Hello all,

We sell robotics kits to school clubs and hobbyists, and we want to add a six-legged walking robot. It should use twelve standard hobby servos, two to a leg, with a 32-channel servo controller and a Bluetooth radio. A PC works out the steps. We expect to sell 300 a year.

It runs from 6 V and carries a 0.3 kg camera or sensor on its back, toward the tail. Ready to walk, without that payload, it should weigh no more than 1.9 kg. At rest it must stand on a 450 x 400 mm shelf. On a dry, level indoor floor it should walk at 80 mm/s or better, with 75 mm of air under the lowest part of the body, for 25 minutes on a charge.

Owners won't solder, and they must be able to recharge the robot without taking it apart. One switch has to cut all power. A stalled leg must not reset the controller. When the power goes, the robot will sink to the floor, and it must not land on its wiring.

It has to fit these:
- Servos: case 40.6 x 19.8 mm, ear holes on 48 x 10 mm, 24-tooth output.
- Our building system: an 8 mm hole with four 2.3 mm holes round it on a 16.7 mm circle. Please use it on the leg parts, so that owners can rebuild them.
- Our Bluetooth module: two rows of ten pins at 2 mm pitch, 22 mm apart, 3.3 V.
- A PC's nine-pin serial lead, for when the radio is off.

We have a general workshop, and regular suppliers for castings, printed parts, machining, plastics and rubber moulding, wood, sheet metal and circuit boards.

Regards,
Product manager, robotics kits

## Design

**What one foot has to carry**

At the brief's limits the robot weighs 1.9 + 0.3 = 2.2 kg, or 21.6 N. A six-legged walker moves on alternate tripods: two feet on one side and a lone middle foot on the other. That middle foot takes half the weight, about 11 N, and it sizes the leg.

With two joints to a leg, one axis has to swing the foot fore and aft, and the other has to lift it. I consider six hips round a circular body. There some legs point along the direction of travel or within 30° of it, so they would stride mostly with the lift joint, and the body would bob. With three hips in a row on each side, every leg strides with its swing joint. I put the hips at x = ±54 mm and 108 mm apart. With 40 mm strides, neighbouring feet on the floor then stay at least 52 mm apart.

The stance matters more than the servo. If the robot walks splayed, the middle foot stands about 80 mm outside its lift axis: 10.8 N x 0.08 m = 0.86 N m. A strong standard servo stalls at 0.94 N m, and I allow a third of stall for continuous work, 0.31 N m. So it walks with its legs nearly upright. The middle foot runs on a line 40 mm outside the swing axis, and the lift axis lies 27.4 mm out. At the end of the stride the lever is 21 mm: 10.8 x 0.021 = 0.23 N m. The other feet stand closer in. A plain 0.40 N m servo, good for 0.13 continuously, would fail here, so the lifts get the metal-geared 0.94 N m type.

The swing axes are upright, so the weight puts no torque on them, and the plain servo does there. Its 0.13 N m gives 0.13 / 0.049 = 2.7 N of push at the farthest foot. A 40 mm stride every 0.4 s makes 100 mm/s. Bringing 2.2 kg to that speed in 0.1 s takes 2.2 N, shared by three feet. The fastest joint is a rear swing returning its foot, about 32° in 0.1 s, or 325°/s against the servo's 375 without load.

**Holding a leg from both sides**

The servo could simply hang the leg from its horn under one deck. Then 10.8 N at 49 mm, 0.53 N m, would go into the output's small bushes. With a second deck 47.6 mm below, the same moment becomes a couple of about 11 N, taken by the horn above and a flanged ball bearing below. An 11 N drag at the sole, 152 mm under the top deck, adds 11 x 152 / 47.6 = 35 N at the bearing and 24 N at the horn. The bearing's flange lies under the bottom plate, so that plate carries weight too.

Both decks are 3.18 mm black polycarbonate, laser cut, which suits 300 sets with many slots. Acrylic would cut more cleanly, but it cracks more readily at screws and pressed bearings. Each hip sits on a lobe, with its axis 16 mm outside the spine's edge: 11 N x 16 mm on a section 25.4 x 3.18 mm is about 4 MPa. The lobes have a 12.7 mm radius because the lift servo's cradle turns round the bottom one at 13.7 mm.

Each servo lies in a bent cradle of 1.5 mm 5052-H32. Two cradles, screwed back to back and crossed at 90°, make the hip. I make the cradle alike at both ends, so one piece serves swing and lift, left and right: 3,600 a year, punched and formed on a turret. The 2.3 mm between wall and servo hides the M2 heads and nuts and lets the lift servo's flat lead through. Half-sheared pegs, 2.2 mm in 2.3 mm holes, keep the cradles square to about 0.4° either way.

The lift joint repeats the idea with a U-shaped bracket of the same sheet. One cheek is screwed to the horn. At stall its two screws carry 0.94 / 0.0167 = 56 N each. The other cheek rides on a bearing and floats 0.5 mm inward, to an acetal thrust washer, and 0.9 mm outward, to the flange. That absorbs the bends' tolerance, which would otherwise load the servo.

**Shin and foot**

A turned 6061 hub joins the bracket to a 12.7 mm aluminium tube with a 0.85 mm wall, 76.2 mm long. An 11 N drag at the sole bends it to about 12 MPa at its cross hole (11 x 73.7 mm / 69 mm³). Three times that at the hole's edge, about 35 MPa, is far under 6061-T6's fatigue strength of about 97 MPa, so the tube is light without being delicate. The length comes from the clearance. The lift axis walks about 111 mm above the floor, and the lowest part of the body is 22 mm under that axis, which leaves 89. A 50 mm tube would leave 63 and fail. The moulded nitrile rubber cap has a 5 mm sole and grips the tube by 0.5 mm.

Hobby servos have no brakes, so without power the body sinks. Six clips of rubber edge trim on the lower ends of the lift cradles take the landing. The lift leads' bends stay 3.6 mm above the skids' soles.

**Feeding twelve servos**

If everything stalls, six servos at 0.8 A and six at 2.5 A draw 19.8 A. I buy a five-cell 6 V, 1,600 mAh nickel-metal hydride pack, a 20 A fuse, and a connector and two-pole switch for 30 A. The left and right legs have a rail each, with its own wires for 9.9 A, and two links on the board even them out. One battery for everything would be simpler, but a stall would pull the logic down with it. So a 9 V block feeds the controller and radio through the switch's second pole.

The controller stands on four posts on the top deck. The radio board plugs into its nine-pin socket, which is free for the PC's lead once the radio board is unplugged. A polarised four-way lead brings the radio's supply and serial lines.

Servo leads run between the decks and rise through a 44 x 40 mm window behind the controller. The front lifts need 150 mm extensions. Each lift lead is tied to the swing cradle's floor and goes down on the outer side of the hip, so nothing crosses the belly.

**Building and opening it**

Each leg is built complete, the lift lead laid in before its servo. The swing bearings are pressed into the bottom plate, then standoffs, pack and fuse holder go on. The legs stand on their bearings and are screwed from below. The top deck, with the ready-made harness that we supply already fitted, goes on next, then controller, radio, plugs and 9 V block. The machine screws have nylon patches, since liquid thread locker crazes polycarbonate. For charging, the pack's plug is pulled at the rear between the decks and drawn up through a second window.

**Against the brief**

- Volume, 300 a year: met. Only the foot needs a mould.
- Mass: met, 1,685 g with both batteries, against 1,900 g.
- Shelf: met, about 380 x 345 mm in the splayed rest stance, and about 410 x 390 mm once it has sunk without power, on 450 x 400 mm.
- Payload: met in the upright gait; standing up with it is to be tested. At 1,985 g the middle lift needs 0.20 N m against 0.31. Taking the robot's own weight at its middle, 0.3 kg at the tail shifts the centre of gravity 16 mm back. The tripod's edge on the centre line stays at least 43 mm back.
- Speed: to be tested. The joint motion gives 100 mm/s, before slip and the servos' slowing under load.
- Air under the body: met, about 89 mm against 75.
- Running time: to be tested. I expect 2 to 3 A, and 1.6 Ah / 3 A is 32 minutes.
- Charging in place: met for the 6 V pack. The 9 V block isn't rechargeable; it slides out on the left to be replaced.
- No soldering by the owner, and one switch for all power: met.
- Controller through a stall: separate supply provided; to be tested. Once the 9 V block is flat, the pack feeds the controller through a diode, and a stall can reset it. That stays open: the controller must stop the servos before the block runs out, which isn't in the model yet.
- Landing clear of wiring: met on a flat floor.
- Servo, module and serial lead: met, with ear holes on 48 x 10 mm, 24-tooth horns, two rows of ten 2 mm sockets 22 mm apart at 3.3 V, and a nine-pin socket.
- Hole pattern: met on cradles and brackets; the hub fits it with M2 threads.

Some weak spots remain. Standing up and settling drag the feet, and I estimate 0.5 to 0.9 N m for a moment, over the continuous rating and close to stall. This peak must be worked out with the payload aboard; unless it leaves a margin, the lifts need a stronger servo of the same size. The fuse protects against a short, but not a stalled servo, and there is no thermal cut-out, so protection of a stalled servo is missed. Before release, each servo's plus line must get a resettable fuse, shown by test to carry walking and standing up but to trip before a stalled servo's case gets hot. Its rating and resistance are still to be worked out. A stalled lift servo is 6 V / 2.5 A = 2.4 ohms, and 0.1 ohm more in its line brings 0.94 N m down to 0.90, which standing up may need in full. The switch sits behind a bundle of leads, which is poor for a stop, so a stop within reach is missed too. Before release, it must move to where a hand reaches it at once, clear of leads, payload and moving legs. That takes the payload's size, which the brief doesn't give, then a mount, and new routes for the switch's five wires past the servo leads and the swinging hips. The model has neither change. Neighbouring legs can meet within their joint ranges, so the PC's gait must keep them apart.

design.py (build123d, millimetres) builds the pieces and their assembly, and ends with product, the parts list, where each made piece names the folder of its shop programs. Its other words: bodies: what moves as one, the first standing still; joins: how the copies of a body hold; joints: a tree, each at 0 in the pose drawn; cables: drawn only; order: each copy with the way it comes from, and how far; show: about six seconds of the product at work; yearly: how many are made in a year; spec: the ratings, loads, sizes and flows of such a product; drives: what moves each axis; tools: tool points with their payload; balances: it walks, flies, swims or balances. Part 1 of 2:

FILE: design.py
"""Six-legged walking kit with twelve hobby servos, a 32-channel servo controller and a Bluetooth radio."""
import math

from build123d import *


# ---- Chassis. Its frame lies in the middle of the top plate's underside; the front is -y.
PLATE_T, PLATE_GAP = 3.18, 47.6  # 1/8 in polycarbonate
PLATE_L, SPINE_W, LOBE_R = 266.7, 76.2, 12.7
HIP_X, HIP_PITCH = 54, 108
NOSE_HALF, NOSE_ROOT, NOSE_R, LOBE_FILLET = 12, 35, 22, 6
M3_CLEAR, M2_CLEAR = 3.4, 2.3
CAP_D, CAP_PITCH, CAP_CORE, CAP_CLEAR = 2.5, 0.45, 2.05, 2.9
STANDOFF_AF = 6
STANDOFF_THREAD, STANDOFF_DRILL, EDGE_BREAK = 8.5, 11, 0.3
STANDOFF_XY = [(sx * x, sy * y) for x, y in ((11.1, 128.6), (33.3, 54)) for sy in (-1, 1) for sx in (-1, 1)]
LEAD_WINDOW, LEAD_WINDOW_Y = (44, 40), 40
REAR_WINDOW, REAR_WINDOW_Y, WINDOW_R = (40, 20), 89, 3
SPARE_D = 3.2
SPARE_XY = [(s * x, y) for x, y in ((5, -121), (24, 83.5), (24, 105), (5, 121)) for s in (-1, 1)]
SWITCH_XY, SWITCH_HOLE = (-15, 69.5), 12.3  # for a 12 mm toggle bush
LIGHTENING_HALF, LIGHTENING_BASE, LIGHTENING_TIP = 34, -83.5, -123.5  # the rear of the bottom plate is whole and carries the supply
TIE_W, TIE_T, TIE_SLOT = 3.6, 1, (3.2, 4)
STRAP_W, STRAP_T, STRAP_SLOT = 12, 1.5, (13, 3.2)
SECOND_WINDOW, SECOND_WINDOW_Y = (50, 10), -66  # behind the bottom plate's triangle; the pack bridges it

# ---- The kit's hole pattern, on plates, cradles, brackets, hubs and horns
PATTERN_BORE, PATTERN_R = 8, 8.35

# ---- Standard servo. Its frame lies on the horn's face: z along the output, x toward the far end of the case.
SERVO_L, SERVO_W, SERVO_MID, SERVO_BOTTOM = 40.6, 19.8, 10.2, -42.3
SWING_H, LIFT_H = 36.6, 37.8
SERVO_SEAMS = (3, 23.8)
EAR_Z, EAR_T, EAR_L, EAR_W = SERVO_BOTTOM + 26.5, 2.5, 54.4, 18.6
EAR_PITCH, EAR_HOLE = (48, 10), 4.4
GROMMET_X, GROMMET_Z = SERVO_MID - SERVO_L / 2 - 4, SERVO_BOTTOM + 4
SPLINE_D, SPLINE_TEETH, SPLINE_TOP, SHAFT_D, SHAFT_END = 5.9, 24, -1.6, 6, -14
HORN_D, HORN_T, HORN_HUB, HORN_SEAT = 24, 2.4, 4.2, -0.6

# ---- Bent sheet
SHEET_T, BEND_R = 1.5, 1.5
BEND_OUT = BEND_R + SHEET_T

# ---- Pivot opposite each horn: an M3 screw clamps the inner ring of a flanged bearing F693ZZ on a standoff clinched in the cradle's floor
BEARING_D, BEARING_W, BEARING_RACE, FLANGE_D, FLANGE_T = 8, 4, 4.6, 9.5, 0.9
PLATE_SEAT, CHEEK_SEAT = BEARING_D - 0.03, BEARING_D  # a swing's bearing is pressed into the bottom plate; a lift's floats in its cheek, reamed H7
PIVOT_HOLE, PIVOT_L = 4.2, 4  # the standoff's barrel, which bears on the inner ring only
PIVOT_OUT = PIVOT_L - SHEET_T + BEARING_W  # from the floor to the flange's outer face
FLOOR_Z = PIVOT_OUT - FLANGE_T - PLATE_T - PLATE_GAP  # a swing's flange lies under the bottom plate, so that both plates carry the leg
# A lift's idle cheek runs between the bearing's flange and an acetal thrust washer. Squeezed, it stops after 0.5, with 1.1 of its 1.2 land on the ring
THRUST_D, THRUST_T, THRUST_BORE, THRUST_RECESS = 12, 2.7, PIVOT_HOLE - 0.04, (9, 0.7)

# ---- Cradle and offset bracket
CRADLE_L, CRADLE_H, WALL_Y = 58, EAR_Z - FLOOR_Z, 13.7
FLOOR_L, FLOOR_EDGE, TAB_GAP, TAB_EDGE = 42, -10, SERVO_L + 0.2, -9
WALL_RELIEF, CORNER_R, PATTERN_H = 0.8, 1.5, 15.2
WALL_TURN, WALL_HOLE_X = 45, 24.5  # the wall's pattern and the kit's spare holes
PEG_R, PEG_D, PEG_H = 7.5, M2_CLEAR - 0.1, 0.8  # half-sheared pegs enter the crossed cradle's holes and clock it
STOP_X, STOP_D, STOP_H = 16, 2, WALL_Y - SHEET_T - SERVO_W / 2  # two dimples and the tabs put the servo's output on the pivot's axis
ARM_W, ARM_SLANT, ELBOW_R = 24, 45, 12
PIVOT_BACK, PIVOT_UP = 19, 28  # the lift axis, from the middle of the web's outer face
BRACKET_GAP = 48.4  # the cheek passes the thrust washer by 0.5, and the flange stands 0.9 off it
BRACKET_W = BRACKET_GAP + 2 * SHEET_T
SKID, SKID_SLOT, SKID_Y = (6.5, 14, 9.5), (SHEET_T - 0.1, 6), 14  # edge trim on each lift cradle's lower end; without power the robot sits on these

# ---- Servo leads: three cores side by side. A lift's is tied to the front edge of the swing cradle's floor, through a hole there
CORE_D, CORE_PITCH, LEAD_BEND = 1.2, 1.3, 4
LEAD_W = 2 * CORE_PITCH + CORE_D
LEAD_TIE_W, LEAD_TIE_X, LEAD_TIE_HOLE, LEAD_TIE_Y = 2.5, 5.5, 6.5, -13.2  # from the swing axis: the tie outward, its hole forward, and the lead in it
EXTENSION, EXTENSION_XY, EXTENSION_DEEP = (10.6, 22, 4), (15, -1), 9  # the socket of a front lift's extension lead, under the top plate

# ---- Outer leg
HUB_D, HUB_T, HUB_BORE, HUB_PILOT, SPIGOT_L, CROSS_Z = 22, 2.5, 5, 1.2, 13, 7.5  # bore, pilot and spigot
HUB_TAP, HUB_CORE = 2, 1.6  # the flange is tapped, since nuts would bear against the tube
TUBE_D, TUBE_WALL, TUBE_L = 12.7, 0.85, 76.2
SPIGOT_D, PILOT_D, LEAD_IN = TUBE_D - 2 * TUBE_WALL - 0.2, PATTERN_BORE - 0.2, 0.4
FOOT_D, FOOT_L, FOOT_R = 15.4, 48, 5
FOOT_SOLE = FOOT_R  # the tube ends above the rounded tip, so the wall is nowhere thinned
FOOT_GRIP = 0.5  # the bore is so much under the tube

# ---- The crossed cradles set the lift axis against the swing axis
LIFT_OUT = 2 * WALL_Y
LIFT_Y = SERVO_MID + PATTERN_H + FLOOR_Z  # the lift horn's face
LIFT_Z = FLOOR_Z + PATTERN_H - SERVO_MID

# ---- Controller. Its frame lies in the middle of the board's underside.
BOARD_W, BOARD_L, BOARD_T, BOARD_Y, BOARD_HOLE, POST_L = 58.4, 76.2, 1.6, -25, 3.2, 9.5
BOARD_XY = [(sx * 25.4, sy * 34.3) for sy in (-1, 1) for sx in (-1, 1)]
PITCH, PIN, PIN_HOLE, PIN_UP, PIN_TAIL, HOUSING_H = 2.54, 0.64, 1.0, 6, 3, 14  # 0.1 in pin headers
CONTACT_GRIP = 0.04  # how far a socket's contacts are sprung open by the pin
HEADER_XY = [(s * 22.4, (1.5 - k) * 5 * PITCH) for s in (-1, 1) for k in range(4)]
TERMINAL_XY, TERMINAL_PITCH, TERMINAL_WAYS, TERMINAL_HOLE = (0, 32.5), 5, 6, 1.3
LINK_XY = [(-13.5, 25), (-13.5, 21.2)]  # they join the servo rails
SERIAL_XY = (7.5, -9)
SHROUD, SHROUD_OFF, KEY_RIB = (12.7, 5.08, 11.5), 0.35, (1, 0.7, 6)  # the radio's lead has polarised housings in shrouded headers, Molex SL
DSUB_W, DSUB_H, DSUB_SCREWS, DSUB_PITCH, DSUB_ROWS = 30.8, 12.5, 25, 2.77, (10.54, 7.7)  # D-sub size E, IEC 60807
DSUB_PEG, DSUB_PEG_D, DSUB_MATED, DSUB_REAR = 9.12, 3.2, 6.8, 4.4

# ---- Radio adapter and its module, on XBee sockets: two rows of ten at 2 mm, 22 apart
RADIO_W, RADIO_L = 31, 44
BEE_ROWS, BEE_PITCH, BEE_PINS, BEE_Y, BEE_HOLE, SOCKET_H = 22, 2, 10, -1.5, 0.8, 4.3
RADIO_HEADER_XY = (4.5, 11.5)  # under the board

# ---- Supply, between the plates
PACK, PACK_Y, PACK_TIES = (29, 86, 17), -30, (-55, -5)
CONNECTOR, CONNECTOR_XY, CONTACT_PITCH = (15.6, 21, 8.2), (24, 74), 7.2  # XT60, flat under the top plate, with its mouth to the rear
WAIST_Y, WAIST_DEEP, WAIST_TIES, NOSE, PLUG_L = -4, 0.8, 7.2, (14, 8, 6.6), 14  # two ties lie in the socket's waist and take the plug's pull
CELL, CELL_XY = (45.5, 26.5, 17.5), (13, 72)  # the logic's 9 V block, IEC 60086 6LR61 at its largest; it slides out on the left
CELL_STUDS, STUD_PITCH, STUD_L, SNAP = (5.7, 8.4), 12.7, 3, (5, 26, 13)
HOLDER, HOLDER_XY, HOLDER_TIE_Y = (8, 30, 9), (-15, 39), 30
FUSE_OUT, FUSE_Y, BLADE, BLADE_PITCH = 8, 5, (7.5, 2.8, 0.8), 8.1
MAIN_D, RAIL_D, THIN_D = 3, 2.4, 1.3  # thin-wall wires of 2.5, 1.5 and 0.35 mm2, ISO 6722
PACK_LEAD_XY = (-20.5, 84)  # the pack's two leads are tied down side by side here

# ---- Pose: name, side (-1 is the robot's right), y of the hip, swing toward the front
LEGS = [("front right", -1, -HIP_PITCH, 36), ("middle right", -1, 0, -4), ("rear right", -1, HIP_PITCH, -39),
        ("front left", 1, -HIP_PITCH, 45), ("middle left", 1, 0, 2), ("rear left", 1, HIP_PITCH, -26)]
RIDE_H, RIDE_PITCH, RIDE_ROLL = 117.5, -1.7, 1.3  # the body as it stands, with all six feet on the floor
# What the brackets and plates leave of the servos' 180 degrees. Neighbouring legs can meet inside these; the gait keeps them apart.
SWING_RANGES = [(-54, 90), (-54, 72), (-80, 72)]  # front, middle and rear, from square to the body
LIFT_RANGE = (-100, 72)  # from arms level

UP, DOWN = (Align.CENTER, Align.CENTER, Align.MIN), (Align.CENTER, Align.CENTER, Align.MAX)


def pattern(turn=0, bore=PATTERN_BORE):
    """The kit's pattern: a bore with four screw holes round it."""
    with BuildSketch() as holes:
        Circle(bore / 2)
        with PolarLocations(PATTERN_R, 4, turn):
            Circle(M2_CLEAR / 2)
    return holes.sketch


def corners_at(shape, points):
    return [v for v in shape.vertices() if any(math.dist((v.X, v.Y), p) < 0.01 for p in points)]


def both_ways(x, y):
    return [(sx * x, sy * y) for sx in (-1, 1) for sy in (-1, 1)]


# ================================================================ chassis
HIP_XY = [(side * HIP_X, y) for _, side, y, _ in LEGS]
EXTENSIONS_XY = [(s * EXTENSION_XY[0], EXTENSION_XY[1]) for s in (-1, 1)]
SOCKET_TIES_XY = [(CONNECTOR_XY[0], CONNECTOR_XY[1] + WAIST_Y + s * WAIST_TIES / 2) for s in (-1, 1)]
BOTTOM_TIED = [*((PACK[0], 0, y) for y in PACK_TIES), (HOLDER[0], HOLDER_XY[0], HOLDER_TIE_Y), (2 * MAIN_D, *PACK_LEAD_XY)]
TOP_TIED = [*((CONNECTOR[0], *xy) for xy in SOCKET_TIES_XY), *((EXTENSION[0], *xy) for xy in EXTENSIONS_XY)]


def tie_slots(tied):
    """A slot on each side of what a tie holds: its width, x and y."""
    return [(x + s * (width + TIE_T) / 2, y) for width, x, y in tied for s in (-1, 1)]


def plate_outline():
    """A spine with six lobes, a nose at each end, and the standoffs' holes."""
    edge, tip = HIP_PITCH + LOBE_R, PLATE_L / 2
    nose = [(NOSE_ROOT, edge), (NOSE_HALF, tip), (-NOSE_HALF, tip), (-NOSE_ROOT, edge)]
    with BuildSketch() as outline:
        Rectangle(SPINE_W, 2 * HIP_PITCH)
        with GridLocations(0, HIP_PITCH, 1, 3):
            SlotCenterToCenter(2 * HIP_X, 2 * LOBE_R)
        Polygon(*nose, align=None)
        Polygon(*nose, align=None, rotation=180)
        fillet(corners_at(outline, both_ways(NOSE_HALF, tip) + both_ways(NOSE_ROOT, edge)), NOSE_R)
        fillet(corners_at(outline, both_ways(SPINE_W / 2, LOBE_R) + both_ways(SPINE_W / 2, HIP_PITCH - LOBE_R)), LOBE_FILLET)
        with Locations(*STANDOFF_XY):
            Circle(CAP_CLEAR / 2, mode=Mode.SUBTRACT)
    return outline.sketch


def make_top_plate():
    outline, holes = plate_outline(), pattern()
    with BuildPart() as plate:
        with BuildSketch():
            add(outline)
            with Locations(*HIP_XY):
                add(holes, mode=Mode.SUBTRACT)
            with Locations((0, LEAD_WINDOW_Y)):
                RectangleRounded(*LEAD_WINDOW, WINDOW_R, mode=Mode.SUBTRACT)
            with Locations((0, REAR_WINDOW_Y)):
                RectangleRounded(*REAR_WINDOW, WINDOW_R, mode=Mode.SUBTRACT)
            with Locations(*[(x, y + BOARD_Y) for x, y in BOARD_XY]):
                Circle(CAP_CLEAR / 2, mode=Mode.SUBTRACT)
            with Locations(*SPARE_XY):
                Circle(SPARE_D / 2, mode=Mode.SUBTRACT)
            with Locations(SWITCH_XY):
                Circle(SWITCH_HOLE / 2, mode=Mode.SUBTRACT)
            with Locations(*tie_slots(TOP_TIED)):
                RectangleRounded(*TIE_SLOT, 0.5, mode=Mode.SUBTRACT)
        extrude(amount=PLATE_T)
    return plate.part


def make_bottom_plate():
    outline = plate_outline()
    with BuildSketch() as window:
        Polygon((LIGHTENING_HALF, LIGHTENING_BASE), (-LIGHTENING_HALF, LIGHTENING_BASE), (0, LIGHTENING_TIP), align=None)
        fillet(window.vertices(), WINDOW_R)
    with BuildPart() as plate:
        with BuildSketch():
            add(outline)
            add(window.sketch, mode=Mode.SUBTRACT)
            with Locations(CELL_XY):
                with GridLocations(0, CELL[1] + STRAP_T, 1, 2):
                    RectangleRounded(*STRAP_SLOT, 0.5, mode=Mode.SUBTRACT)
            with Locations(*tie_slots(BOTTOM_TIED)):
                RectangleRounded(*TIE_SLOT, 0.5, mode=Mode.SUBTRACT)
            with Locations((0, SECOND_WINDOW_Y)):
                RectangleRounded(*SECOND_WINDOW, WINDOW_R, mode=Mode.SUBTRACT)
        extrude(amount=PLATE_T)
        with Locations(*[Plane((x, y, 0), z_dir=(0, 0, -1)) for x, y in HIP_XY]):
            CounterSinkHole(PLATE_SEAT / 2, BEARING_D / 2 + EDGE_BREAK, counter_sink_angle=90)  # seats for F693ZZ
    return plate.part


def hex_pillar(length, thread, drilled):
    """Hexagon bar, countersunk and tapped from both ends."""
    with BuildPart() as pillar:
        with BuildSketch():
            RegularPolygon(STANDOFF_AF / 2, 6, major_radius=False)
        extrude(amount=length)
        with Locations(Plane.XY, Plane((0, 0, length), z_dir=(0, 0, -1))):
            Cone(CAP_D / 2 + EDGE_BREAK, CAP_D / 2, EDGE_BREAK, align=UP, mode=Mode.SUBTRACT)
            Cylinder(CAP_D / 2, thread, align=UP, mode=Mode.SUBTRACT)
            Cylinder(CAP_CORE / 2, drilled, align=UP, mode=Mode.SUBTRACT)
    return pillar.part


def make_standoff():
    return hex_pillar(PLATE_GAP, STANDOFF_THREAD, STANDOFF_DRILL)


def make_board_post():
    return hex_pillar(POST_L, POST_L, POST_L)  # tapped through


# ================================================================ legs
WALL_HOLE_XY = [(-WALL_HOLE_X, 0), (WALL_HOLE_X, 0), (0, -PEG_R), (0, PEG_R)]
FLOOR_HOLE_XY = [(s * (SERVO_MID + LEAD_TIE_HOLE), LEAD_TIE_X) for s in (-1, 1)]


def make_cradle():
    """Floor, wall and two tabs for the servo's ears. Alike at both ends, so that it serves left and right."""
    holes = pattern(WALL_TURN)
    with BuildPart() as cradle:
        with BuildSketch(Plane.YZ) as channel:
            with Locations((WALL_Y - CRADLE_L / 2, 0)):
                RectangleRounded(CRADLE_L, CRADLE_H, BEND_OUT, align=(Align.CENTER, Align.MIN))
            with Locations((WALL_Y - CRADLE_L / 2, SHEET_T)):
                RectangleRounded(CRADLE_L - 2 * SHEET_T, CRADLE_H - 2 * SHEET_T, BEND_R, align=(Align.CENTER, Align.MIN), mode=Mode.SUBTRACT)
            split(bisect_by=Plane.YZ.offset(FLOOR_EDGE))
        extrude(amount=CRADLE_L / 2, both=True)
        # the wall's outline: open between the tabs, and beside the floor
        low, high = BEND_OUT + WALL_RELIEF, CRADLE_H - BEND_OUT - WALL_RELIEF
        half = [(FLOOR_L / 2, -1), (FLOOR_L / 2, low), (CRADLE_L / 2, low), (CRADLE_L / 2, CRADLE_H + 1), (TAB_GAP / 2, CRADLE_H + 1), (TAB_GAP / 2, high)]
        with BuildSketch(Plane.XZ) as wall:
            Polygon(*half, *[(-x, z) for x, z in reversed(half)], align=None)
            fillet(corners_at(wall.sketch_local, both_ways(FLOOR_L / 2, low) + both_ways(TAB_GAP / 2, high)), WALL_RELIEF)
            fillet(corners_at(wall.sketch_local, both_ways(CRADLE_L / 2, low)), CORNER_R)
            with Locations((0, PATTERN_H)):
                add(holes, mode=Mode.SUBTRACT)
                with Locations(*WALL_HOLE_XY):
                    Circle(M2_CLEAR / 2, mode=Mode.SUBTRACT)
        extrude(amount=WALL_Y + 1, both=True, mode=Mode.INTERSECT)
        with Locations((0, TAB_EDGE, CRADLE_H)):
            Box(CRADLE_L, WALL_Y, 2 * BEND_OUT, align=(Align.CENTER, Align.MAX, Align.CENTER), mode=Mode.SUBTRACT)
        fillet([e for e in cradle.edges().filter_by(Axis.Z) if e.center().Y < 0], CORNER_R)
        with Locations((0, 0, CRADLE_H)):
            with GridLocations(*EAR_PITCH, 2, 2):
                Hole(M3_CLEAR / 2, SHEET_T)
        with Locations((0, 0, SHEET_T)):
            with GridLocations(2 * SERVO_MID, 0, 2, 1):
                Hole(PIVOT_HOLE / 2, SHEET_T)  # for an M3 clinch standoff: one on a left leg, the other on a right leg
            with Locations(*FLOOR_HOLE_XY):
                Hole(M3_CLEAR / 2, SHEET_T)  # for the lift lead's tie
        # forms in the wall: the pegs stand out of its back, the dimples toward the servo
        back = Plane((0, WALL_Y, PATTERN_H), (1, 0, 0), (0, -1, 0))
        with Locations(back):
            with GridLocations(2 * PEG_R, 0, 2, 1):
                Cylinder(PEG_D / 2, PEG_H, align=DOWN)
            with GridLocations(2 * STOP_X, 0, 2, 1):
                with Locations((0, 0, SHEET_T)):
                    Cone(STOP_D / 2 + STOP_H, STOP_D / 2, STOP_H, align=UP)
                Cone(STOP_D / 2 + STOP_H, STOP_D / 2, STOP_H, align=UP, mode=Mode.SUBTRACT)
        with Locations(back.offset(SHEET_T)):
            with GridLocations(2 * PEG_R, 0, 2, 1):
                Cylinder(PEG_D / 2, PEG_H, align=DOWN, mode=Mode.SUBTRACT)
    return cradle.part


def cheek_outline():
    """The bracket from the side: x across the web, y up from its outer face. The arm leans back to the lift axis."""
    half, slant = ARM_W / 2, math.radians(ARM_SLANT)
    arm = lambda x, side: (x, PIVOT_UP + (side * half / math.cos(slant) - x - PIVOT_BACK) * math.tan(slant))
    tip = lambda side: (-PIVOT_BACK + side * half * math.sin(slant), PIVOT_UP + side * half * math.cos(slant))
    holes = pattern(bore=CHEEK_SEAT)
    with BuildSketch() as cheek:
        Polygon((-half, 0), (half, 0), arm(half, 1), tip(1), tip(-1), arm(-half, -1), align=None)
        fillet(corners_at(cheek, [arm(half, 1)]), ELBOW_R)
        fillet(corners_at(cheek, [arm(-half, -1)]), BEND_R)
        with Locations((-PIVOT_BACK, PIVOT_UP)):
            Circle(half)
            add(holes, mode=Mode.SUBTRACT)  # the horn's screws in one cheek, the F693ZZ bearing in the other
    return cheek.sketch


def make_offset_bracket():
    cheek, holes = cheek_outline(), pattern()
    with BuildPart() as bracket:
        with BuildSketch(Plane.YZ):
            RectangleRounded(BRACKET_W, 2 * BRACKET_W, BEND_OUT, align=(Align.CENTER, Align.MIN))
            with Locations((0, SHEET_T)):
                RectangleRounded(BRACKET_GAP, 2 * BRACKET_W, BEND_R, align=(Align.CENTER, Align.MIN), mode=Mode.SUBTRACT)
        extrude(amount=BRACKET_W, both=True)
        with BuildSketch(Plane.XZ):
            add(cheek)
        extrude(amount=BRACKET_W, both=True, mode=Mode.INTERSECT)
        with BuildSketch():
            add(holes)
        extrude(amount=SHEET_T, mode=Mode.SUBTRACT)
        with Locations(*[Plane((-PIVOT_BACK, s * BRACKET_W / 2, PIVOT_UP), z_dir=(0, -s, 0)) for s in (-1, 1)]):
            Cone(CHEEK_SEAT / 2 + EDGE_BREAK, CHEEK_SEAT / 2, EDGE_BREAK, align=UP, mode=Mode.SUBTRACT)  # the bearing's lead-in
    return bracket.part


def make_thrust_washer():
    """It lies on the cradle's floor at z = 0, pushed onto the pivot standoff. Its recess clears the bearing, and its rim stops the cheek."""
    with BuildPart() as washer:
        Cylinder(THRUST_D / 2, THRUST_T, align=UP)
        chamfer(washer.edges().sort_by(Axis.Z)[-1], EDGE_BREAK)
        with Locations((0, 0, THRUST_T)):
            CounterBoreHole(THRUST_BORE / 2, THRUST_RECESS[0] / 2, THRUST_RECESS[1])
        chamfer(washer.edges().group_by(Axis.Z)[0].sort_by(SortBy.RADIUS)[0], EDGE_BREAK)
    return washer.part


def make_hub():
    """A flange that lies on the web at z = 0, a pilot in the web's bore, and a spigot for the tube."""
    with BuildPart() as hub:
        Cylinder(HUB_D / 2, HUB_T, align=DOWN)
        Cylinder(SPIGOT_D / 2, HUB_T + SPIGOT_L, align=DOWN)
        Cylinder(PILOT_D / 2, HUB_PILOT, align=UP)
        ends = hub.edges().filter_by(GeomType.CIRCLE).sort_by(Axis.Z)
        chamfer([ends[0], ends[-1]], LEAD_IN)
        Hole(HUB_BORE / 2)
        with PolarLocations(PATTERN_R, 4):
            Hole(HUB_TAP / 2)
        with Locations(Plane.YZ.shift_origin((0, 0, -HUB_T - CROSS_Z))):
            Cylinder(CAP_D / 2, TUBE_D, align=UP, mode=Mode.SUBTRACT)  # tapped
    return hub.part


def make_leg_tube():
    with BuildPart() as tube:
        Cylinder(TUBE_D / 2, TUBE_L, align=DOWN)
        chamfer(tube.edges().filter_by(GeomType.CIRCLE), EDGE_BREAK)
        Hole(TUBE_D / 2 - TUBE_WALL)
        with Locations(Plane.YZ.shift_origin((0, 0, -CROSS_Z))):
            Cylinder(CAP_CLEAR / 2, TUBE_D, align=UP, mode=Mode.SUBTRACT)
    return tube.part


def make_foot():
    """A rubber cap; its sole is at z = 0. The bore grips the tube."""
    with BuildPart() as foot:
        Cylinder(FOOT_D / 2, FOOT_L, align=UP)
        fillet(foot.edges().sort_by(Axis.Z)[0], FOOT_R)
        with Locations((0, 0, FOOT_SOLE)):
            Cylinder((TUBE_D - FOOT_GRIP) / 2, FOOT_L, align=UP, mode=Mode.SUBTRACT)
        chamfer(foot.edges().group_by(Axis.Z)[-1].sort_by(SortBy.RADIUS)[0], LEAD_IN)
    return foot.part


# ================================================================ servos, bought
def cross_recess(span):
    with BuildSketch() as cross:
        Rectangle(span, span / 4.5)
        Rectangle(span / 4.5, span)
    return cross.sketch


def spline_section():
    with BuildSketch() as teeth:
        Polygon(*[Vector(SPLINE_D / 2 - 0.25 * (k % 2), 0).rotate(Axis.Z, 180 * k / SPLINE_TEETH) for k in range(2 * SPLINE_TEETH)], align=None)
    return teeth.sketch


def servo_case(height):
    """Bottom cover, middle case and gear cap, as sold. The motor, gears, potentiometer and driver board inside are not drawn."""
    top, cross = SERVO_BOTTOM + height, cross_recess(1.8)
    hump, deck = top - 1.4, top - 4
    base = Plane((SERVO_MID, 0, SERVO_BOTTOM))
    with BuildPart() as case:
        with BuildSketch(base):
            RectangleRounded(SERVO_L, SERVO_W, 1.6)
        extrude(amount=deck - SERVO_BOTTOM)
        chamfer(case.edges().group_by(Axis.Z)[0] + case.edges().group_by(Axis.Z)[-1], 0.5)
        with BuildSketch(*[base.offset(z) for z in SERVO_SEAMS]):
            Rectangle(SERVO_L + 1, SERVO_W + 1)
            RectangleRounded(SERVO_L - 0.6, SERVO_W - 0.6, 1.3, mode=Mode.SUBTRACT)
        extrude(amount=0.3, mode=Mode.SUBTRACT)
        # ears with open holes on 48 x 10, and a rib on each
        with BuildSketch(base.offset(EAR_Z - SERVO_BOTTOM)):
            RectangleRounded(EAR_L, EAR_W, 1.5)
            with GridLocations(*EAR_PITCH, 2, 2):
                Circle(EAR_HOLE / 2, mode=Mode.SUBTRACT)
            with GridLocations(EAR_L, EAR_PITCH[1], 2, 2):
                Rectangle(4, 2.4, mode=Mode.SUBTRACT)
        extrude(amount=EAR_T)
        with BuildSketch(Plane.XZ.shift_origin((SERVO_MID, 0, EAR_Z + EAR_T))):
            Trapezoid(EAR_L - 1, 2, 17, align=(Align.CENTER, Align.MIN))
        extrude(amount=0.7, both=True)
        # the gear cap's hump with its label field, and the output's boss
        with BuildSketch(Plane.XY.offset(deck)) as cap:
            Circle(9)
            Rectangle(25, 18, align=(Align.MIN, Align.CENTER))
            fillet(cap.vertices().group_by(Axis.X)[-1], 4)
        extrude(amount=hump - deck)
        with BuildSketch(Plane((16.5, 0, hump))):
            RectangleRounded(11, 15, 1)
        extrude(amount=-0.2, mode=Mode.SUBTRACT)
        with Locations((0, 0, hump)):
            Cylinder(6.5, top - hump, align=UP)
        with Locations((0, 0, SHAFT_END - 0.1)):
            Cylinder(SHAFT_D / 2 + 0.04, -SHAFT_END, align=UP, mode=Mode.SUBTRACT)
            Cylinder(7.2, 2.2, align=UP, mode=Mode.SUBTRACT)
        # the four case screws lie in open pockets at the bottom cover's corners
        screws = both_ways(SERVO_L / 2 - 2.4, SERVO_W / 2 - 2.4)
        with BuildSketch(base):
            with GridLocations(SERVO_L, SERVO_W, 2, 2):
                RectangleRounded(9, 9, 2.1)
        extrude(amount=1.5, mode=Mode.SUBTRACT)
        with Locations(*[base * Pos(x, y, 0.2) for x, y in screws]):
            Cone(1.3, 1.7, 1.3, align=UP)
        with BuildSketch(base):
            with Locations(*screws):
                add(cross)
        extrude(amount=0.9, mode=Mode.SUBTRACT)
        # the lead's grommet: a collar and a tapered sleeve
        mouth = Plane.YZ.shift_origin((0, 0, GROMMET_Z)).offset(GROMMET_X)
        with BuildSketch(mouth):
            RectangleRounded(5.6, 3.6, 1)
        extrude(amount=3, taper=-5)
        with BuildSketch(mouth.offset(2.8)):
            RectangleRounded(7.4, 4.6, 0.6)
        extrude(amount=1.7)
    return case.part


def make_swing_servo():
    return servo_case(SWING_H)


def make_lift_servo():
    return servo_case(LIFT_H)


def make_servo_output():
    """The output gear's shaft, with the 24-tooth servo spline."""
    teeth = spline_section()
    with BuildPart() as output:
        with Locations((0, 0, SHAFT_END)):
            Cylinder(SHAFT_D / 2, -HORN_HUB - SHAFT_END, align=UP)
            Cylinder(7, 2, align=UP)
        with BuildSketch(Plane.XY.offset(-HORN_HUB)):
            add(teeth)
        extrude(amount=HORN_HUB + SPLINE_TOP)
        with Locations((0, 0, SPLINE_TOP)):
            Hole(1.25, 7)
    return output.part


def make_horn():
    teeth = spline_section()
    with BuildPart() as horn:
        Cylinder(HORN_D / 2, HORN_T, align=DOWN)
        chamfer(horn.edges().filter_by(GeomType.CIRCLE), 0.3)
        Cylinder(4.5, HORN_HUB, align=DOWN)
        CounterBoreHole(1.35, 2.8, -HORN_SEAT)
        with PolarLocations(PATTERN_R, 4):
            Hole(0.85)  # pilots for the 2.2 mm tapping screws, which work in shear
        with BuildSketch(Plane.XY.offset(SPLINE_TOP)):
            add(teeth)
        extrude(amount=-HORN_HUB, mode=Mode.SUBTRACT)
    return horn.part


# ================================================================ bearings and fasteners, bought
def make_bearing_outer():
    """The flange's outer face is at z = 0; the shields lie a little below the faces."""
    with BuildPart() as ring:
        Cylinder(BEARING_D / 2, BEARING_W, align=DOWN)
        chamfer(ring.edges().sort_by(Axis.Z)[0], 0.3)
        Cylinder(FLANGE_D / 2, FLANGE_T, align=DOWN)
        Hole(BEARING_RACE / 2 + 0.02)
        with Locations((0, 0, 0), (0, 0, -BEARING_W)):
            Cylinder(3.4, 0.5, mode=Mode.SUBTRACT)
    return ring.part


def ring(bore, outside, width):
    with BuildPart() as part:
        Cylinder(outside / 2, width, align=UP)
        Hole(bore / 2)
    return part.part


def pan_screw(d, length, head_d, head_h, point=0.0):
    cross, tip = cross_recess(0.55 * head_d), point or 0.12 * d
    with BuildPart() as screw:
        with BuildSketch(Plane.XZ):
            with BuildLine():
                Polyline((0.3 * head_d, head_h), (0, head_h), (0, -length), (0.1 * d if point else d / 2 - tip, -length),
                         (d / 2, tip - length), (d / 2, 0), (head_d / 2, 0), (head_d / 2, 0.45 * head_h))
                TangentArc((head_d / 2, 0.45 * head_h), (0.3 * head_d, head_h), tangent=(0, 1))
            make_face()
        revolve(axis=Axis.Z)
        with BuildSketch(Plane.XY.offset(head_h)):
            add(cross)
        extrude(amount=-0.6 * head_h, mode=Mode.SUBTRACT)
    return screw.part


def cap_screw(d, length, head_d, key):
    with BuildPart() as screw:
        Cylinder(head_d / 2, d, align=UP)
        Cylinder(d / 2, length, align=DOWN)
        rims = screw.edges().filter_by(GeomType.CIRCLE).sort_by(Axis.Z)
        chamfer([rims[0], rims[-1]], 0.1 * d)
        with BuildSketch(Plane.XY.offset(d)):
            RegularPolygon(key / 2, 6, major_radius=False)
        extrude(amount=-0.55 * d, mode=Mode.SUBTRACT)
    return screw.part


def hex_nut(d, flats, height):
    with BuildPart() as nut:
        Cylinder(0.6 * flats, height, align=UP)
        chamfer(nut.edges().filter_by(GeomType.CIRCLE), 0.06 * flats, 0.1 * flats, reference=nut.faces().filter_by(GeomType.CYLINDER)[0])
        with BuildSketch():
            RegularPolygon(flats / 2, 6, major_radius=False)
            Circle(d / 2, mode=Mode.SUBTRACT)
        extrude(amount=height, mode=Mode.INTERSECT)
    return nut.part


def make_skid():
    """A length of U-shaped edge trim along y; the sheet's edge bears at z = 0."""
    (width, length, height), (gap, deep) = SKID, SKID_SLOT
    with BuildPart() as skid:
        with BuildSketch(Plane.XZ.shift_origin((0, 0, deep))) as section:
            SlotOverall(2 * height, width, rotation=90)
            split(bisect_by=Plane.XZ)
            fillet(section.vertices().group_by(Axis.Y)[-1], 1)
            Rectangle(gap, 2 * deep, mode=Mode.SUBTRACT)
        extrude(amount=length / 2, both=True)
    return skid.part


# ================================================================ boards
def grid(at, pitch, nx, ny):
    return [(at[0] + (i - (nx - 1) / 2) * pitch, at[1] + (j - (ny - 1) / 2) * pitch) for j in range(ny) for i in range(nx)]


DSUB_PINS = grid((0, DSUB_ROWS[0]), DSUB_PITCH, 5, 1) + grid((0, DSUB_ROWS[1]), DSUB_PITCH, 4, 1)
DSUB_PEGS = grid((0, DSUB_PEG), DSUB_SCREWS, 2, 1)
BEE_XY = grid((0, BEE_Y), BEE_ROWS, 2, 1)


def make_controller():
    edge = lambda points: [(x, y - BOARD_L / 2) for x, y in points]
    pins = [*(p for at in HEADER_XY for p in grid(at, PITCH, 3, 4)), *(p for at in LINK_XY for p in grid(at, PITCH, 2, 1)), *grid(SERIAL_XY, PITCH, 1, 4), *edge(DSUB_PINS)]
    with BuildPart() as board:
        with BuildSketch():
            RectangleRounded(BOARD_W, BOARD_L, 1)
            for d, places in ((BOARD_HOLE, BOARD_XY), (PIN_HOLE, pins), (DSUB_PEG_D, edge(DSUB_PEGS)), (TERMINAL_HOLE, grid(TERMINAL_XY, TERMINAL_PITCH, TERMINAL_WAYS, 1))):
                with Locations(*places):
                    Circle(d / 2, mode=Mode.SUBTRACT)
        extrude(amount=BOARD_T)
    return board.part


def make_radio_board():
    with BuildPart() as board:
        with BuildSketch():
            RectangleRounded(RADIO_W, RADIO_L, 1)
            for d, places in ((BEE_HOLE, [p for at in BEE_XY for p in grid(at, BEE_PITCH, 1, BEE_PINS)]), (PIN_HOLE, grid(RADIO_HEADER_XY, PITCH, 1, 4))):
                with Locations(*places):
                    Circle(d / 2, mode=Mode.SUBTRACT)
        extrude(amount=BOARD_T)
    return board.part


# ================================================================ connectors and supply, bought
def pin_header(nx, ny):
    with BuildPart() as header:
        Box(nx * PITCH, ny * PITCH, PITCH, align=UP)
        with Locations(*[(x, y, -PIN_TAIL) for x, y in grid((0, 0), PITCH, nx, ny)]):
            Box(PIN, PIN, PIN_TAIL + PITCH + PIN_UP, align=UP)
    return header.part


def crimp_housing(ways):
    """A 0.1 in socket housing, mouth down, with a window over each contact's latch."""
    with BuildPart() as housing:
        Box(ways * PITCH - 0.04, PITCH - 0.04, HOUSING_H, align=UP)
        chamfer(housing.edges().filter_by(Axis.Z).group_by(Axis.Y)[-1], 0.5)
        with GridLocations(PITCH, 0, ways, 1):
            Box(PIN - CONTACT_GRIP, PIN - CONTACT_GRIP, PIN_UP + 0.5, align=UP, mode=Mode.SUBTRACT)
            with Locations((0, -PITCH / 2, 8.5)):
                Box(1.4, 0.8, 3, mode=Mode.SUBTRACT)
    return housing.part


def key_ribs(play=0.0):
    """The two polarising ribs, at the ends of a four-way housing's +y face."""
    with BuildSketch() as ribs:
        with GridLocations(3 * PITCH, 0, 2, 1):
            Rectangle(KEY_RIB[0] + 2 * play, PITCH / 2 + KEY_RIB[1] + play, align=(Align.CENTER, Align.MIN))
    return ribs.sketch


def make_serial_plug():
    """Turned round, its ribs meet the shroud's plain wall before a contact touches a pin."""
    housing, ribs = crimp_housing(4), key_ribs()
    with BuildPart() as plug:
        add(housing)
        with BuildSketch():
            add(ribs)
            Rectangle(4 * PITCH, PITCH / 2, mode=Mode.SUBTRACT)
        extrude(amount=KEY_RIB[2])
    return plug.part


def shrouded_header(tail):
    """Four pins along x in a shroud that has grooves for the plug's ribs. Its base is at z = 0, and the pins run on below it."""
    play = 0.1
    ribs = key_ribs(play)
    with BuildPart() as header:
        with Locations((0, SHROUD_OFF, 0)):
            Box(*SHROUD, align=UP)
        with BuildSketch(Plane.XY.offset(PITCH)):
            Rectangle(4 * PITCH + play, PITCH + play)
            add(ribs)
        extrude(amount=SHROUD[2], mode=Mode.SUBTRACT)
        with Locations(*[(x, y, -tail) for x, y in grid((0, 0), PITCH, 4, 1)]):
            Box(PIN, PIN, tail + PITCH + PIN_UP, align=UP)
    return header.part


def make_serial_header():
    return shrouded_header(PIN_TAIL)


def make_extension_socket():
    """Three pins in a shroud, for a servo's plug; it lies on z = 0, and its mouth faces -y."""
    seat = Plane.XZ.shift_origin((0, 0, EXTENSION[2] / 2)).offset(EXTENSION[1] / 2 - EXTENSION_DEEP)
    with BuildPart() as socket:
        Box(*EXTENSION, align=UP)
        with Locations(seat):
            Box(3 * PITCH + 0.1, PITCH + 0.1, EXTENSION_DEEP, align=UP, mode=Mode.SUBTRACT)
            with GridLocations(PITCH, 0, 3, 1):
                Box(PIN, PIN, PIN_UP, align=UP)
    return socket.part


def make_link():
    # a two-pin header and its shunt, as one piece
    with BuildPart() as link:
        Box(2 * PITCH, PITCH, PITCH + PIN_UP, align=UP)
        with Locations((0, 0, PITCH + PIN_UP)):
            Box(3.4, 1, 2, mode=Mode.SUBTRACT)
        with GridLocations(PITCH, 0, 2, 1):
            Box(PIN, PIN, PIN_TAIL, align=DOWN)
    return link.part


ANGLE_TAIL, ANGLE_DROP = 1.5, 3.3  # the pins' line lies so far under the board that the plug passes the module sockets' tails
ANGLE_BASE = Location(Plane((-ANGLE_TAIL, 0, -ANGLE_DROP), (0, -1, 0), (-1, 0, 0)))


def make_angle_header():
    """The shrouded header lying on two feet under the board at z = 0, its mouth toward -x; the pins turn up into the board."""
    shroud = shrouded_header(ANGLE_TAIL + PIN / 2)
    with BuildPart() as header:
        with Locations(ANGLE_BASE):
            add(shroud)
        with Locations(*grid((-ANGLE_TAIL - SHROUD[2] / 2, 0), SHROUD[0] - 1, 1, 2)):
            Box(SHROUD[2], 1, 1, align=DOWN)
        with Locations(*[(x, y, -ANGLE_DROP) for x, y in grid((0, 0), PITCH, 1, 4)]):
            Box(PIN, PIN, ANGLE_DROP + PIN_TAIL, align=UP)
    return header.part


TERMINAL_DEEP, TERMINAL_H, TERMINAL_MOUTH = 9, 11.4, 4


def make_terminal_block():
    """Six screw terminals, their mouths toward +y."""
    half = TERMINAL_DEEP / 2
    with BuildPart() as block:
        with BuildSketch(Plane.YZ):
            Polygon((-half, 0), (half, 0), (half, 7), (2.6, TERMINAL_H), (-2.6, TERMINAL_H), (-half, 7), align=None)
        extrude(amount=TERMINAL_WAYS * TERMINAL_PITCH / 2, both=True)
        with GridLocations(TERMINAL_PITCH, 0, TERMINAL_WAYS, 1):
            Cylinder(0.5, PIN_TAIL, align=DOWN)
            with Locations((0, 0, TERMINAL_H)):
                Cylinder(1.8, 3, mode=Mode.SUBTRACT)
                Box(3, 0.7, 4.6, mode=Mode.SUBTRACT)
            with Locations((0, half, TERMINAL_MOUTH)):
                Box(3, 8, 3.4, mode=Mode.SUBTRACT)
        with Locations(*[(x, y, TERMINAL_H) for x, y in grid((0, 0), 2 * TERMINAL_PITCH, 2, 1)]):
            Box(0.3, TERMINAL_DEEP, 4.4, align=DOWN, mode=Mode.SUBTRACT)  # seams between the three pairs
    return block.part


def dsub_shell(grow=0.0):
    """The D of a nine-way connector, broad side up."""
    with BuildSketch() as shell:
        Trapezoid(17 + 2.4 * grow, 7.9 + 2 * grow, 80, rotation=180)
        fillet(shell.vertices(), 2.4 + grow)
    return shell.sketch


DSUB_CONTACTS = grid((0, 1.42), DSUB_PITCH, 5, 1) + grid((0, -1.42), DSUB_PITCH, 4, 1)


def make_dsub_socket():
    """Right-angle socket; the origin is on the board's top edge and the mouth faces -y."""
    face, shell = Plane.XZ.shift_origin((0, 0, DSUB_H / 2)), dsub_shell()
    with BuildPart() as socket:
        Box(DSUB_W, DSUB_H, PITCH, align=(Align.CENTER, Align.MIN, Align.MIN))
        Box(18, DSUB_H, DSUB_H - 2, align=(Align.CENTER, Align.MIN, Align.MIN))
        with BuildSketch(face.offset(-2.5)):
            RectangleRounded(DSUB_W, DSUB_H, 1)
            with GridLocations(DSUB_SCREWS, 0, 2, 1):
                Circle(1.5, mode=Mode.SUBTRACT)
        extrude(amount=2.9)
        with BuildSketch(face):
            add(shell)
            with Locations(*DSUB_CONTACTS):
                Circle(0.5 - CONTACT_GRIP / 2, mode=Mode.SUBTRACT)
        extrude(amount=DSUB_MATED)
        with Locations(*DSUB_PINS):
            Cylinder(0.3, PIN_TAIL, align=DOWN)
        with Locations(*DSUB_PEGS):
            Cylinder(1.5, PIN_TAIL, align=DOWN)
    return socket.part


def make_dsub_plug():
    """Straddle-mount plug; the origin is in the middle of its flange and the mouth faces +y."""
    outer, inner = dsub_shell(0.5), dsub_shell()
    with BuildPart() as plug:
        with BuildSketch(Plane.XZ):
            RectangleRounded(DSUB_W, DSUB_H, 1)
            with GridLocations(DSUB_SCREWS, 0, 2, 1):
                Circle(1.55, mode=Mode.SUBTRACT)
        extrude(amount=0.8)
        with BuildSketch(Plane.XZ):
            add(outer)
        extrude(amount=DSUB_REAR)
        with BuildSketch(Plane.XZ):
            add(outer)
            add(inner, mode=Mode.SUBTRACT)
            with Locations(*DSUB_CONTACTS):
                Circle(0.5)
        extrude(amount=-6)
        with BuildSketch(Plane.XZ.offset(DSUB_REAR)):
            with Locations(*[(x, math.copysign(BOARD_T / 2 + 0.4, z)) for x, z in DSUB_CONTACTS]):
                Rectangle(1, 0.8)
        extrude(amount=3.6)
    return plug.part


def make_bee_socket():
    with BuildPart() as socket:
        Box(2.4, BEE_PINS * BEE_PITCH + 0.4, SOCKET_H, align=UP)
        with GridLocations(0, BEE_PITCH, 1, BEE_PINS):
            Box(0.5, 0.3, 2.6, align=DOWN)
            with Locations((0, 0, SOCKET_H)):
                Box(0.5 - CONTACT_GRIP, 0.5 - CONTACT_GRIP, 3.8, align=DOWN, mode=Mode.SUBTRACT)
    return socket.part


def make_radio_module():
    """XBee outline, 24.4 x 33, with the aerial in its nose; the origin is between the pin rows, on the sockets."""
    with BuildPart() as module:
        with BuildSketch(Plane.XY.offset(1.5)) as card:
            with Locations((0, -3.5)):
                Rectangle(24.4, 33)
            chamfer(card.vertices().group_by(Axis.Y)[0], 5.5)
        extrude(amount=1)
        with GridLocations(BEE_ROWS, 0, 2, 1):
            Box(2, BEE_PINS * BEE_PITCH, 1.5, align=UP)
            with GridLocations(0, BEE_PITCH, 1, BEE_PINS):
                Box(0.5, 0.5, 7)
        with Locations((0, -2, 1.5)):
            Box(13, 27, 1.8, align=DOWN)  # the radio's own card hangs underneath
    return module.part


def make_battery():
    """Five 2/3 A cells side by side in a sleeve."""
    with BuildPart() as pack:
        with BuildSketch(Plane.YZ):
            SlotOverall(PACK[1], PACK[2], align=(Align.CENTER, Align.MIN))
        extrude(amount=PACK[0] / 2, both=True)
        fillet(pack.edges().filter_by(lambda e: abs(e.center().X) > 1), 1)
    return pack.part


def cable_tie(width, height):
    """Drawn tight round something on a plate, through two slots."""
    with BuildPart() as tie:
        with BuildSketch(Plane.XZ.shift_origin((0, 0, (height - PLATE_T) / 2))):
            RectangleRounded(width + 2 * TIE_T, height + PLATE_T + 2 * TIE_T, TIE_T)
            Rectangle(width, height + PLATE_T, mode=Mode.SUBTRACT)
        extrude(amount=TIE_W / 2, both=True)
        with Locations((0, 0, height + TIE_T)):
            Box(5, 5, 3.5, align=UP)
    return tie.part


def make_lead_tie():
    """Through the hole in a cradle's floor, whose underside is at z = 0, and round its front edge and a lead. The origin is abreast of the pivot."""
    back = -LEAD_TIE_HOLE - math.sqrt(M3_CLEAR ** 2 - LEAD_TIE_W ** 2) / 2
    front = LEAD_TIE_Y - CORE_D / 2
    with BuildSketch() as inside:
        Polygon((back, 0), (back, SHEET_T), (SERVO_MID - FLOOR_L / 2, SHEET_T), (front + CORE_D, LEAD_W), (front, LEAD_W), (front, 0), align=None)
    with BuildPart() as tie:
        with BuildSketch(Plane.YZ):
            add(inside.sketch)
            offset(amount=TIE_T)
            add(inside.sketch, mode=Mode.SUBTRACT)
        extrude(amount=LEAD_TIE_W / 2, both=True)
        with Locations((0, front - TIE_T, LEAD_W / 2)):
            Box(4.5, 3.5, 4, align=(Align.CENTER, Align.MAX, Align.CENTER))
    return tie.part


def make_strap():
    """Hook-and-loop tape round the 9 V block and through two slots; its ends lap on top."""
    with BuildPart() as strap:
        with BuildSketch(Plane.YZ.shift_origin((0, 0, (CELL[2] - PLATE_T) / 2))):
            RectangleRounded(CELL[1] + 2 * STRAP_T, CELL[2] + PLATE_T + 2 * STRAP_T, STRAP_T)
            Rectangle(CELL[1], CELL[2] + PLATE_T, mode=Mode.SUBTRACT)
        extrude(amount=STRAP_W / 2, both=True)
        with Locations((0, 0, CELL[2] + STRAP_T)):
            Box(STRAP_W, CELL[1] - 2, STRAP_T, align=UP)
    return strap.part


STUDS = [Plane((-CELL[0] / 2, s * STUD_PITCH / 2, CELL[2] / 2), z_dir=(-1, 0, 0)) for s in (-1, 1)]


def make_logic_battery():
    """It lies flat, with its studs toward -x."""
    with BuildPart() as cell:
        Box(*CELL, align=UP)
        fillet(cell.edges().filter_by(Axis.X), 2)
        for stud, d in zip(STUDS, CELL_STUDS):
            with Locations(stud):
                Cylinder(d / 2, STUD_L, align=UP)
    return cell.part


def make_battery_snap():
    """In the 9 V block's frame; its leads leave the end toward +y."""
    with BuildPart() as snap:
        with BuildSketch(Plane.YZ.shift_origin((0, 0, CELL[2] / 2)).offset(-CELL[0] / 2)):
            SlotOverall(*SNAP[1:])
        extrude(amount=-SNAP[0])
        for stud, d in zip(STUDS, CELL_STUDS):
            with Locations(stud):
                Cylinder((d - CONTACT_GRIP) / 2, STUD_L + 0.2, align=UP, mode=Mode.SUBTRACT)
    return snap.part


def connector_nose(grow=0.0):
    """The keyed section of an XT60, on the plane where its halves meet."""
    with BuildSketch() as nose:
        Rectangle(NOSE[0] + grow, NOSE[2] + grow)
        chamfer(nose.vertices().group_by(Axis.X)[-1], 2)
    return nose.sketch


MATING = Plane.XZ.shift_origin((0, 0, CONNECTOR[2] / 2)).offset(-CONNECTOR[1] / 2)


def make_power_socket():
    """The harness's half of a keyed two-pole connector; its mouth faces +y."""
    mouth = connector_nose(-CONTACT_GRIP)
    with BuildPart() as socket:
        Box(*CONNECTOR, align=UP)
        with Locations((0, WAIST_Y, 0), (0, WAIST_Y, CONNECTOR[2])):
            Box(CONNECTOR[0], WAIST_TIES + TIE_W + 0.2, 2 * WAIST_DEEP, mode=Mode.SUBTRACT)
        with BuildSketch(MATING):
            add(mouth)
        extrude(amount=NOSE[1] + 0.5, mode=Mode.SUBTRACT)
    return socket.part


def make_power_plug():
    """The pack's half, in the socket's frame, with a finger grip on each side."""
    nose = connector_nose()
    with BuildPart() as plug:
        with Locations((0, (CONNECTOR[1] + PLUG_L) / 2, CONNECTOR[2] / 2)):
            Box(CONNECTOR[0], PLUG_L, CONNECTOR[2])
            with Locations((0, 0, -CONNECTOR[2] / 2), (0, 0, CONNECTOR[2] / 2)):
                Box(CONNECTOR[0] - 5, PLUG_L - 5, 1, mode=Mode.SUBTRACT)
        with BuildSketch(MATING):
            add(nose)
        extrude(amount=NOSE[1])
    return plug.part


def make_fuse_holder():
    """A lead at each end, and the fuse's socket facing -x."""
    with BuildPart() as holder:
        Box(*HOLDER, align=UP)
        with Locations((0, FUSE_Y, HOLDER[2] / 2)):
            Box(FUSE_OUT, 14, HOLDER[2], align=(Align.MAX, Align.CENTER, Align.CENTER))
        with Locations((-FUSE_OUT, FUSE_Y, HOLDER[2] / 2)):
            with GridLocations(0, BLADE_PITCH, 1, 2):
                Box(2 * BLADE[0] + 1, BLADE[1] + 0.2, BLADE[2] - CONTACT_GRIP, mode=Mode.SUBTRACT)
    return holder.part

def make_fuse():
    with BuildPart() as fuse:
        Box(8.8, BLADE_PITCH + BLADE[1], 3.6, align=(Align.MAX, Align.CENTER, Align.CENTER))
        with GridLocations(0, BLADE_PITCH, 1, 2):
            Box(*BLADE, align=(Align.MIN, Align.CENTER, Align.CENTER))
    return fuse.part


SWITCH_BODY, SWITCH_D, SWITCH_BUSH, SWITCH_PIVOT, SWITCH_THROW = (29, 19, 16), 12, 10, 6, 12
TAB, TAB_PITCH = (0.8, 6.3, 6), 10  # flat tabs, IEC 61210
TAB_XY = [(x, s * TAB_PITCH / 2) for s in (-1, 1) for x in (0, -TAB_PITCH)]  # in the middle and at one end, clear of the 9 V block; the drives' pole in front, the logic's behind
FLAG, FLAG_DROP, FLAG_REACH = (4.6, 9.5), 10.8, 11.5  # insulated flag receptacles: the wire's axis under the switch, and its mouth from the tab
DRIVE_BARREL, LOGIC_BARREL, BARREL_DEEP = 7.4, 4.6, 5


def make_switch():
    """Two-pole toggle switch; its shoulder bears on the panel at z = 0, and its lever throws along x."""
    with BuildPart() as switch:
        Box(*SWITCH_BODY, align=DOWN)
        fillet(switch.edges().filter_by(Axis.Z), 2)
        Cylinder(SWITCH_D / 2, SWITCH_BUSH, align=UP)
        with Locations((0, 0, SWITCH_PIVOT)):
            Sphere(3.55, mode=Mode.SUBTRACT)
            Cone(2.1, 2.1 + 5 * math.tan(math.radians(SWITCH_THROW)), 5, align=UP, mode=Mode.SUBTRACT)
        with Locations(*[(x, y, -SWITCH_BODY[2]) for x, y in TAB_XY]):
            Box(*TAB, align=DOWN)
    return switch.part


def flag_receptacle(barrel):
    """On a tab that hangs from z = 0; its wire leaves toward -y."""
    mouth, gap = Plane((0, -FLAG_REACH, -FLAG_DROP), z_dir=(0, 1, 0)), 0.3
    with BuildPart() as flag:
        with Locations((0, 0, -gap)):
            Box(FLAG[0], FLAG[1], FLAG_DROP - gap, align=DOWN)
        with Locations(mouth):
            Cylinder(barrel / 2, FLAG_REACH + FLAG[1] / 2, align=UP)
            Cylinder(barrel / 2 - 0.7, BARREL_DEEP, align=UP, mode=Mode.SUBTRACT)
        Box(TAB[0] - CONTACT_GRIP, TAB[1], TAB[2] + gap, align=DOWN, mode=Mode.SUBTRACT)
    return flag.part


def make_drive_receptacle():
    return flag_receptacle(DRIVE_BARREL)


def make_logic_receptacle():
    return flag_receptacle(LOGIC_BARREL)


def make_switch_lever():
    with BuildPart() as lever:
        Sphere(3.5)
        Cylinder(2, 18, align=UP)
        fillet(lever.edges().sort_by(Axis.Z)[-1], 1.8)
    return lever.part


# ================================================================ places
CHASSIS = Pos(0, 0, RIDE_H) * Rot(RIDE_PITCH, RIDE_ROLL, 0)
TOP, DECK = CHASSIS * Pos(0, 0, PLATE_T), CHASSIS * Pos(0, 0, -PLATE_GAP)
FLIP = Rot(180, 0, 0)
FOOT_Z = -HUB_T - TUBE_L - FOOT_SOLE


def hip_frame(side, y, swing):
    return CHASSIS * Pos(side * HIP_X, y, 0) * Rot(0, 0, -side * swing)


def web_frame(hip, side, lift):
    return hip * Pos(side * LIFT_OUT, LIFT_Y + BRACKET_GAP / 2, LIFT_Z) * Rot(0, 0, 90 - 90 * side) * Rot(0, -ARM_SLANT - lift, 0) * Pos(PIVOT_BACK, 0, -PIVOT_UP)


def standing_lift(hip, side):
    """The lift at which this leg's foot touches the floor."""
    low, high = -40, 30
    for _ in range(30):
        lift = (low + high) / 2
        sole = Plane(web_frame(hip, side, lift) * Pos(0, 0, FOOT_Z + FOOT_R))
        gap = sole.origin.Z - (FOOT_D / 2 - FOOT_R) * math.sqrt(1 - sole.z_dir.Z ** 2) - FOOT_R
        low, high = (low, lift) if gap > 0 else (lift, high)
    return lift


SIDES = [side for _, side, _, _ in LEGS]
HIPS = [hip_frame(*leg[1:]) for leg in LEGS]
LIFTS = [standing_lift(hip, side) for hip, side in zip(HIPS, SIDES)]
WEBS = [web_frame(hip, side, lift) for hip, side, lift in zip(HIPS, SIDES, LIFTS)]
SWING_SERVOS = [hip * Rot(0, 0, 90) for hip in HIPS]
LIFT_SERVOS = [hip * Location(Plane((side * LIFT_OUT, LIFT_Y, LIFT_Z), (0, 0, 1), (0, -1, 0))) for hip, side in zip(HIPS, SIDES)]
SERVOS = SWING_SERVOS + LIFT_SERVOS  # pieces that every joint has are numbered 1 to 6 on the swings, 7 to 12 on the lifts
CRADLES = [servo * Pos(SERVO_MID, 0, FLOOR_Z) * Rot(0, 0, 90 + 90 * wall) for servo, wall in zip(SERVOS, SIDES + [-s for s in SIDES])]
HORNS = [CHASSIS * Pos(*xy, 0) * Rot(0, 0, 90) for xy in HIP_XY] + [servo * Rot(0, 0, side * (ARM_SLANT + lift - 90)) for servo, side, lift in zip(LIFT_SERVOS, SIDES, LIFTS)]
EARS = [servo * Pos(SERVO_MID + x, y, EAR_Z) for servo in SERVOS for x, y in both_ways(EAR_PITCH[0] / 2, EAR_PITCH[1] / 2)]
FLOORS = [servo * Pos(0, 0, FLOOR_Z) for servo in SERVOS]
BEARINGS = [floor * Pos(0, 0, -PIVOT_OUT) * FLIP for floor in FLOORS]
HORN_HOLES = [horn * Pos(s * PATTERN_R, 0, PLATE_T if k < 6 else SHEET_T) for k, horn in enumerate(HORNS) for s in (-1, 1)]
WALL_HOLES = [cradle * Pos(0, WALL_Y, PATTERN_H) * Rot(90, 0, 0) * Rot(0, 0, WALL_TURN) * Pos(s * PATTERN_R, 0, 0) for cradle in CRADLES[:6] for s in (-1, 1)]
HUB_HOLES = [web * Pos(0, s * PATTERN_R, 0) for web in WEBS for s in (-1, 1)]

BOARD = TOP * Pos(0, BOARD_Y, POST_L)
BOARD_TOP = BOARD * Pos(0, 0, BOARD_T)
DSUB = BOARD_TOP * Pos(0, -BOARD_L / 2, 0)
DSUB_PLUG = DSUB * Pos(0, -DSUB_MATED, DSUB_H / 2)
RADIO = DSUB_PLUG * Pos(0, -DSUB_REAR - RADIO_L / 2, -BOARD_T / 2)
CHANNEL_XY = [p for at in HEADER_XY for p in reversed(grid(at, PITCH, 1, 4))]  # channels 0 to 31
CHANNELS = [(16 if side > 0 else 0) + 2 * (k % 3) + joint for joint in (0, 1) for k, side in enumerate(SIDES)]
PLUGS = [BOARD_TOP * Pos(*CHANNEL_XY[channel], PITCH) for channel in CHANNELS]
SERIAL_HEADER, ANGLE_HEADER = BOARD_TOP * Pos(*SERIAL_XY, 0) * Rot(0, 0, -90), RADIO * Pos(*RADIO_HEADER_XY, 0)
SERIAL_PLUGS = [header * Pos(0, 0, PITCH) for header in (SERIAL_HEADER, ANGLE_HEADER * ANGLE_BASE)]
SWITCH = CHASSIS * Pos(*SWITCH_XY, 0)
FLAGS = [SWITCH * Pos(x, y, -SWITCH_BODY[2]) * Rot(0, 0, 180 * (y > 0)) for x, y in TAB_XY]
HUNG = Rot(0, 180, 0)
INLET, LOGIC_CELL = CHASSIS * Pos(*CONNECTOR_XY, 0) * HUNG, DECK * Pos(*CELL_XY, 0)
EXTENSIONS = [CHASSIS * Pos(*xy, 0) * HUNG for xy in EXTENSIONS_XY]
INLINE_PLUGS = [place * Pos(0, EXTENSION_DEEP - EXTENSION[1] / 2, EXTENSION[2] / 2) * Rot(90, 0, 0) for place in EXTENSIONS]
SKIDS = [hip * Pos(side * (WALL_Y + SHEET_T / 2), SKID_Y, LIFT_Z + SERVO_MID - CRADLE_L / 2) for hip, side in zip(HIPS, SIDES)]
LEAD_TIES = [hip * Pos(side * LEAD_TIE_X, 0, FLOOR_Z) for hip, side in zip(HIPS, SIDES)]

if __name__ == "__main__":
    standoff, post, cradle, bracket, hub, tube, foot = make_standoff(), make_board_post(), make_cradle(), make_offset_bracket(), make_hub(), make_leg_tube(), make_foot()
    swing_servo, lift_servo, output, horn = make_swing_servo(), make_lift_servo(), make_servo_output(), make_horn()
    outer_ring, inner_ring, pivot_standoff, washer = make_bearing_outer(), ring(3, BEARING_RACE, BEARING_W), ring(3, PIVOT_HOLE, PIVOT_L), ring(3.2, 7, 0.5)
    pan_m3, pan_m25, pan_m2, tapping = pan_screw(3, 8, 5.6, 2.4), pan_screw(2.5, 6, 5, 2.1), pan_screw(2, 5, 4, 1.6), pan_screw(2.2, 6.5, 4.2, 1.8, 1.8)
    cap_10, cap_8, cap_6, cap_5, cap_m2 = *(cap_screw(CAP_D, length, 4.5, 2) for length in (10, 8, 6, 5)), cap_screw(HUB_TAP, 4, 3.8, 1.5)
    nut_m3, nut_m2 = hex_nut(3, 5.5, 2.4), hex_nut(2, 4, 1.6)
    servo_header, servo_plug, serial_plug, link, bee_socket = pin_header(3, 4), crimp_housing(3), make_serial_plug(), make_link(), make_bee_socket()
    pack_tie, socket_tie, extension_tie = cable_tie(PACK[0], PACK[2]), cable_tie(CONNECTOR[0], CONNECTOR[2] - WAIST_DEEP), cable_tie(EXTENSION[0], EXTENSION[2])
    thrust_washer, skid, lead_tie, extension = make_thrust_washer(), make_skid(), make_lead_tie(), make_extension_socket()
    drive_receptacle, logic_receptacle = make_drive_receptacle(), make_logic_receptacle()
    assembly = Compound(children=[
        DECK * Pos(0, 0, -PLATE_T) * make_bottom_plate(),  # Bottom plate-1
        CHASSIS * make_top_plate(),  # Top plate-1
        *[DECK * Pos(*xy, 0) * standoff for xy in STANDOFF_XY],  # Standoff
        *[DECK * Pos(*xy, -PLATE_T) * FLIP * cap_10 for xy in STANDOFF_XY],  # Chassis screw
        *[TOP * Pos(*xy, 0) * cap_10 for xy in STANDOFF_XY],  # Chassis screw
        *[place * cradle for place in CRADLES],  # Cradle
        *[place * Pos(0, 0, SHEET_T) * pan_m2 for place in WALL_HOLES],  # Cradle screw
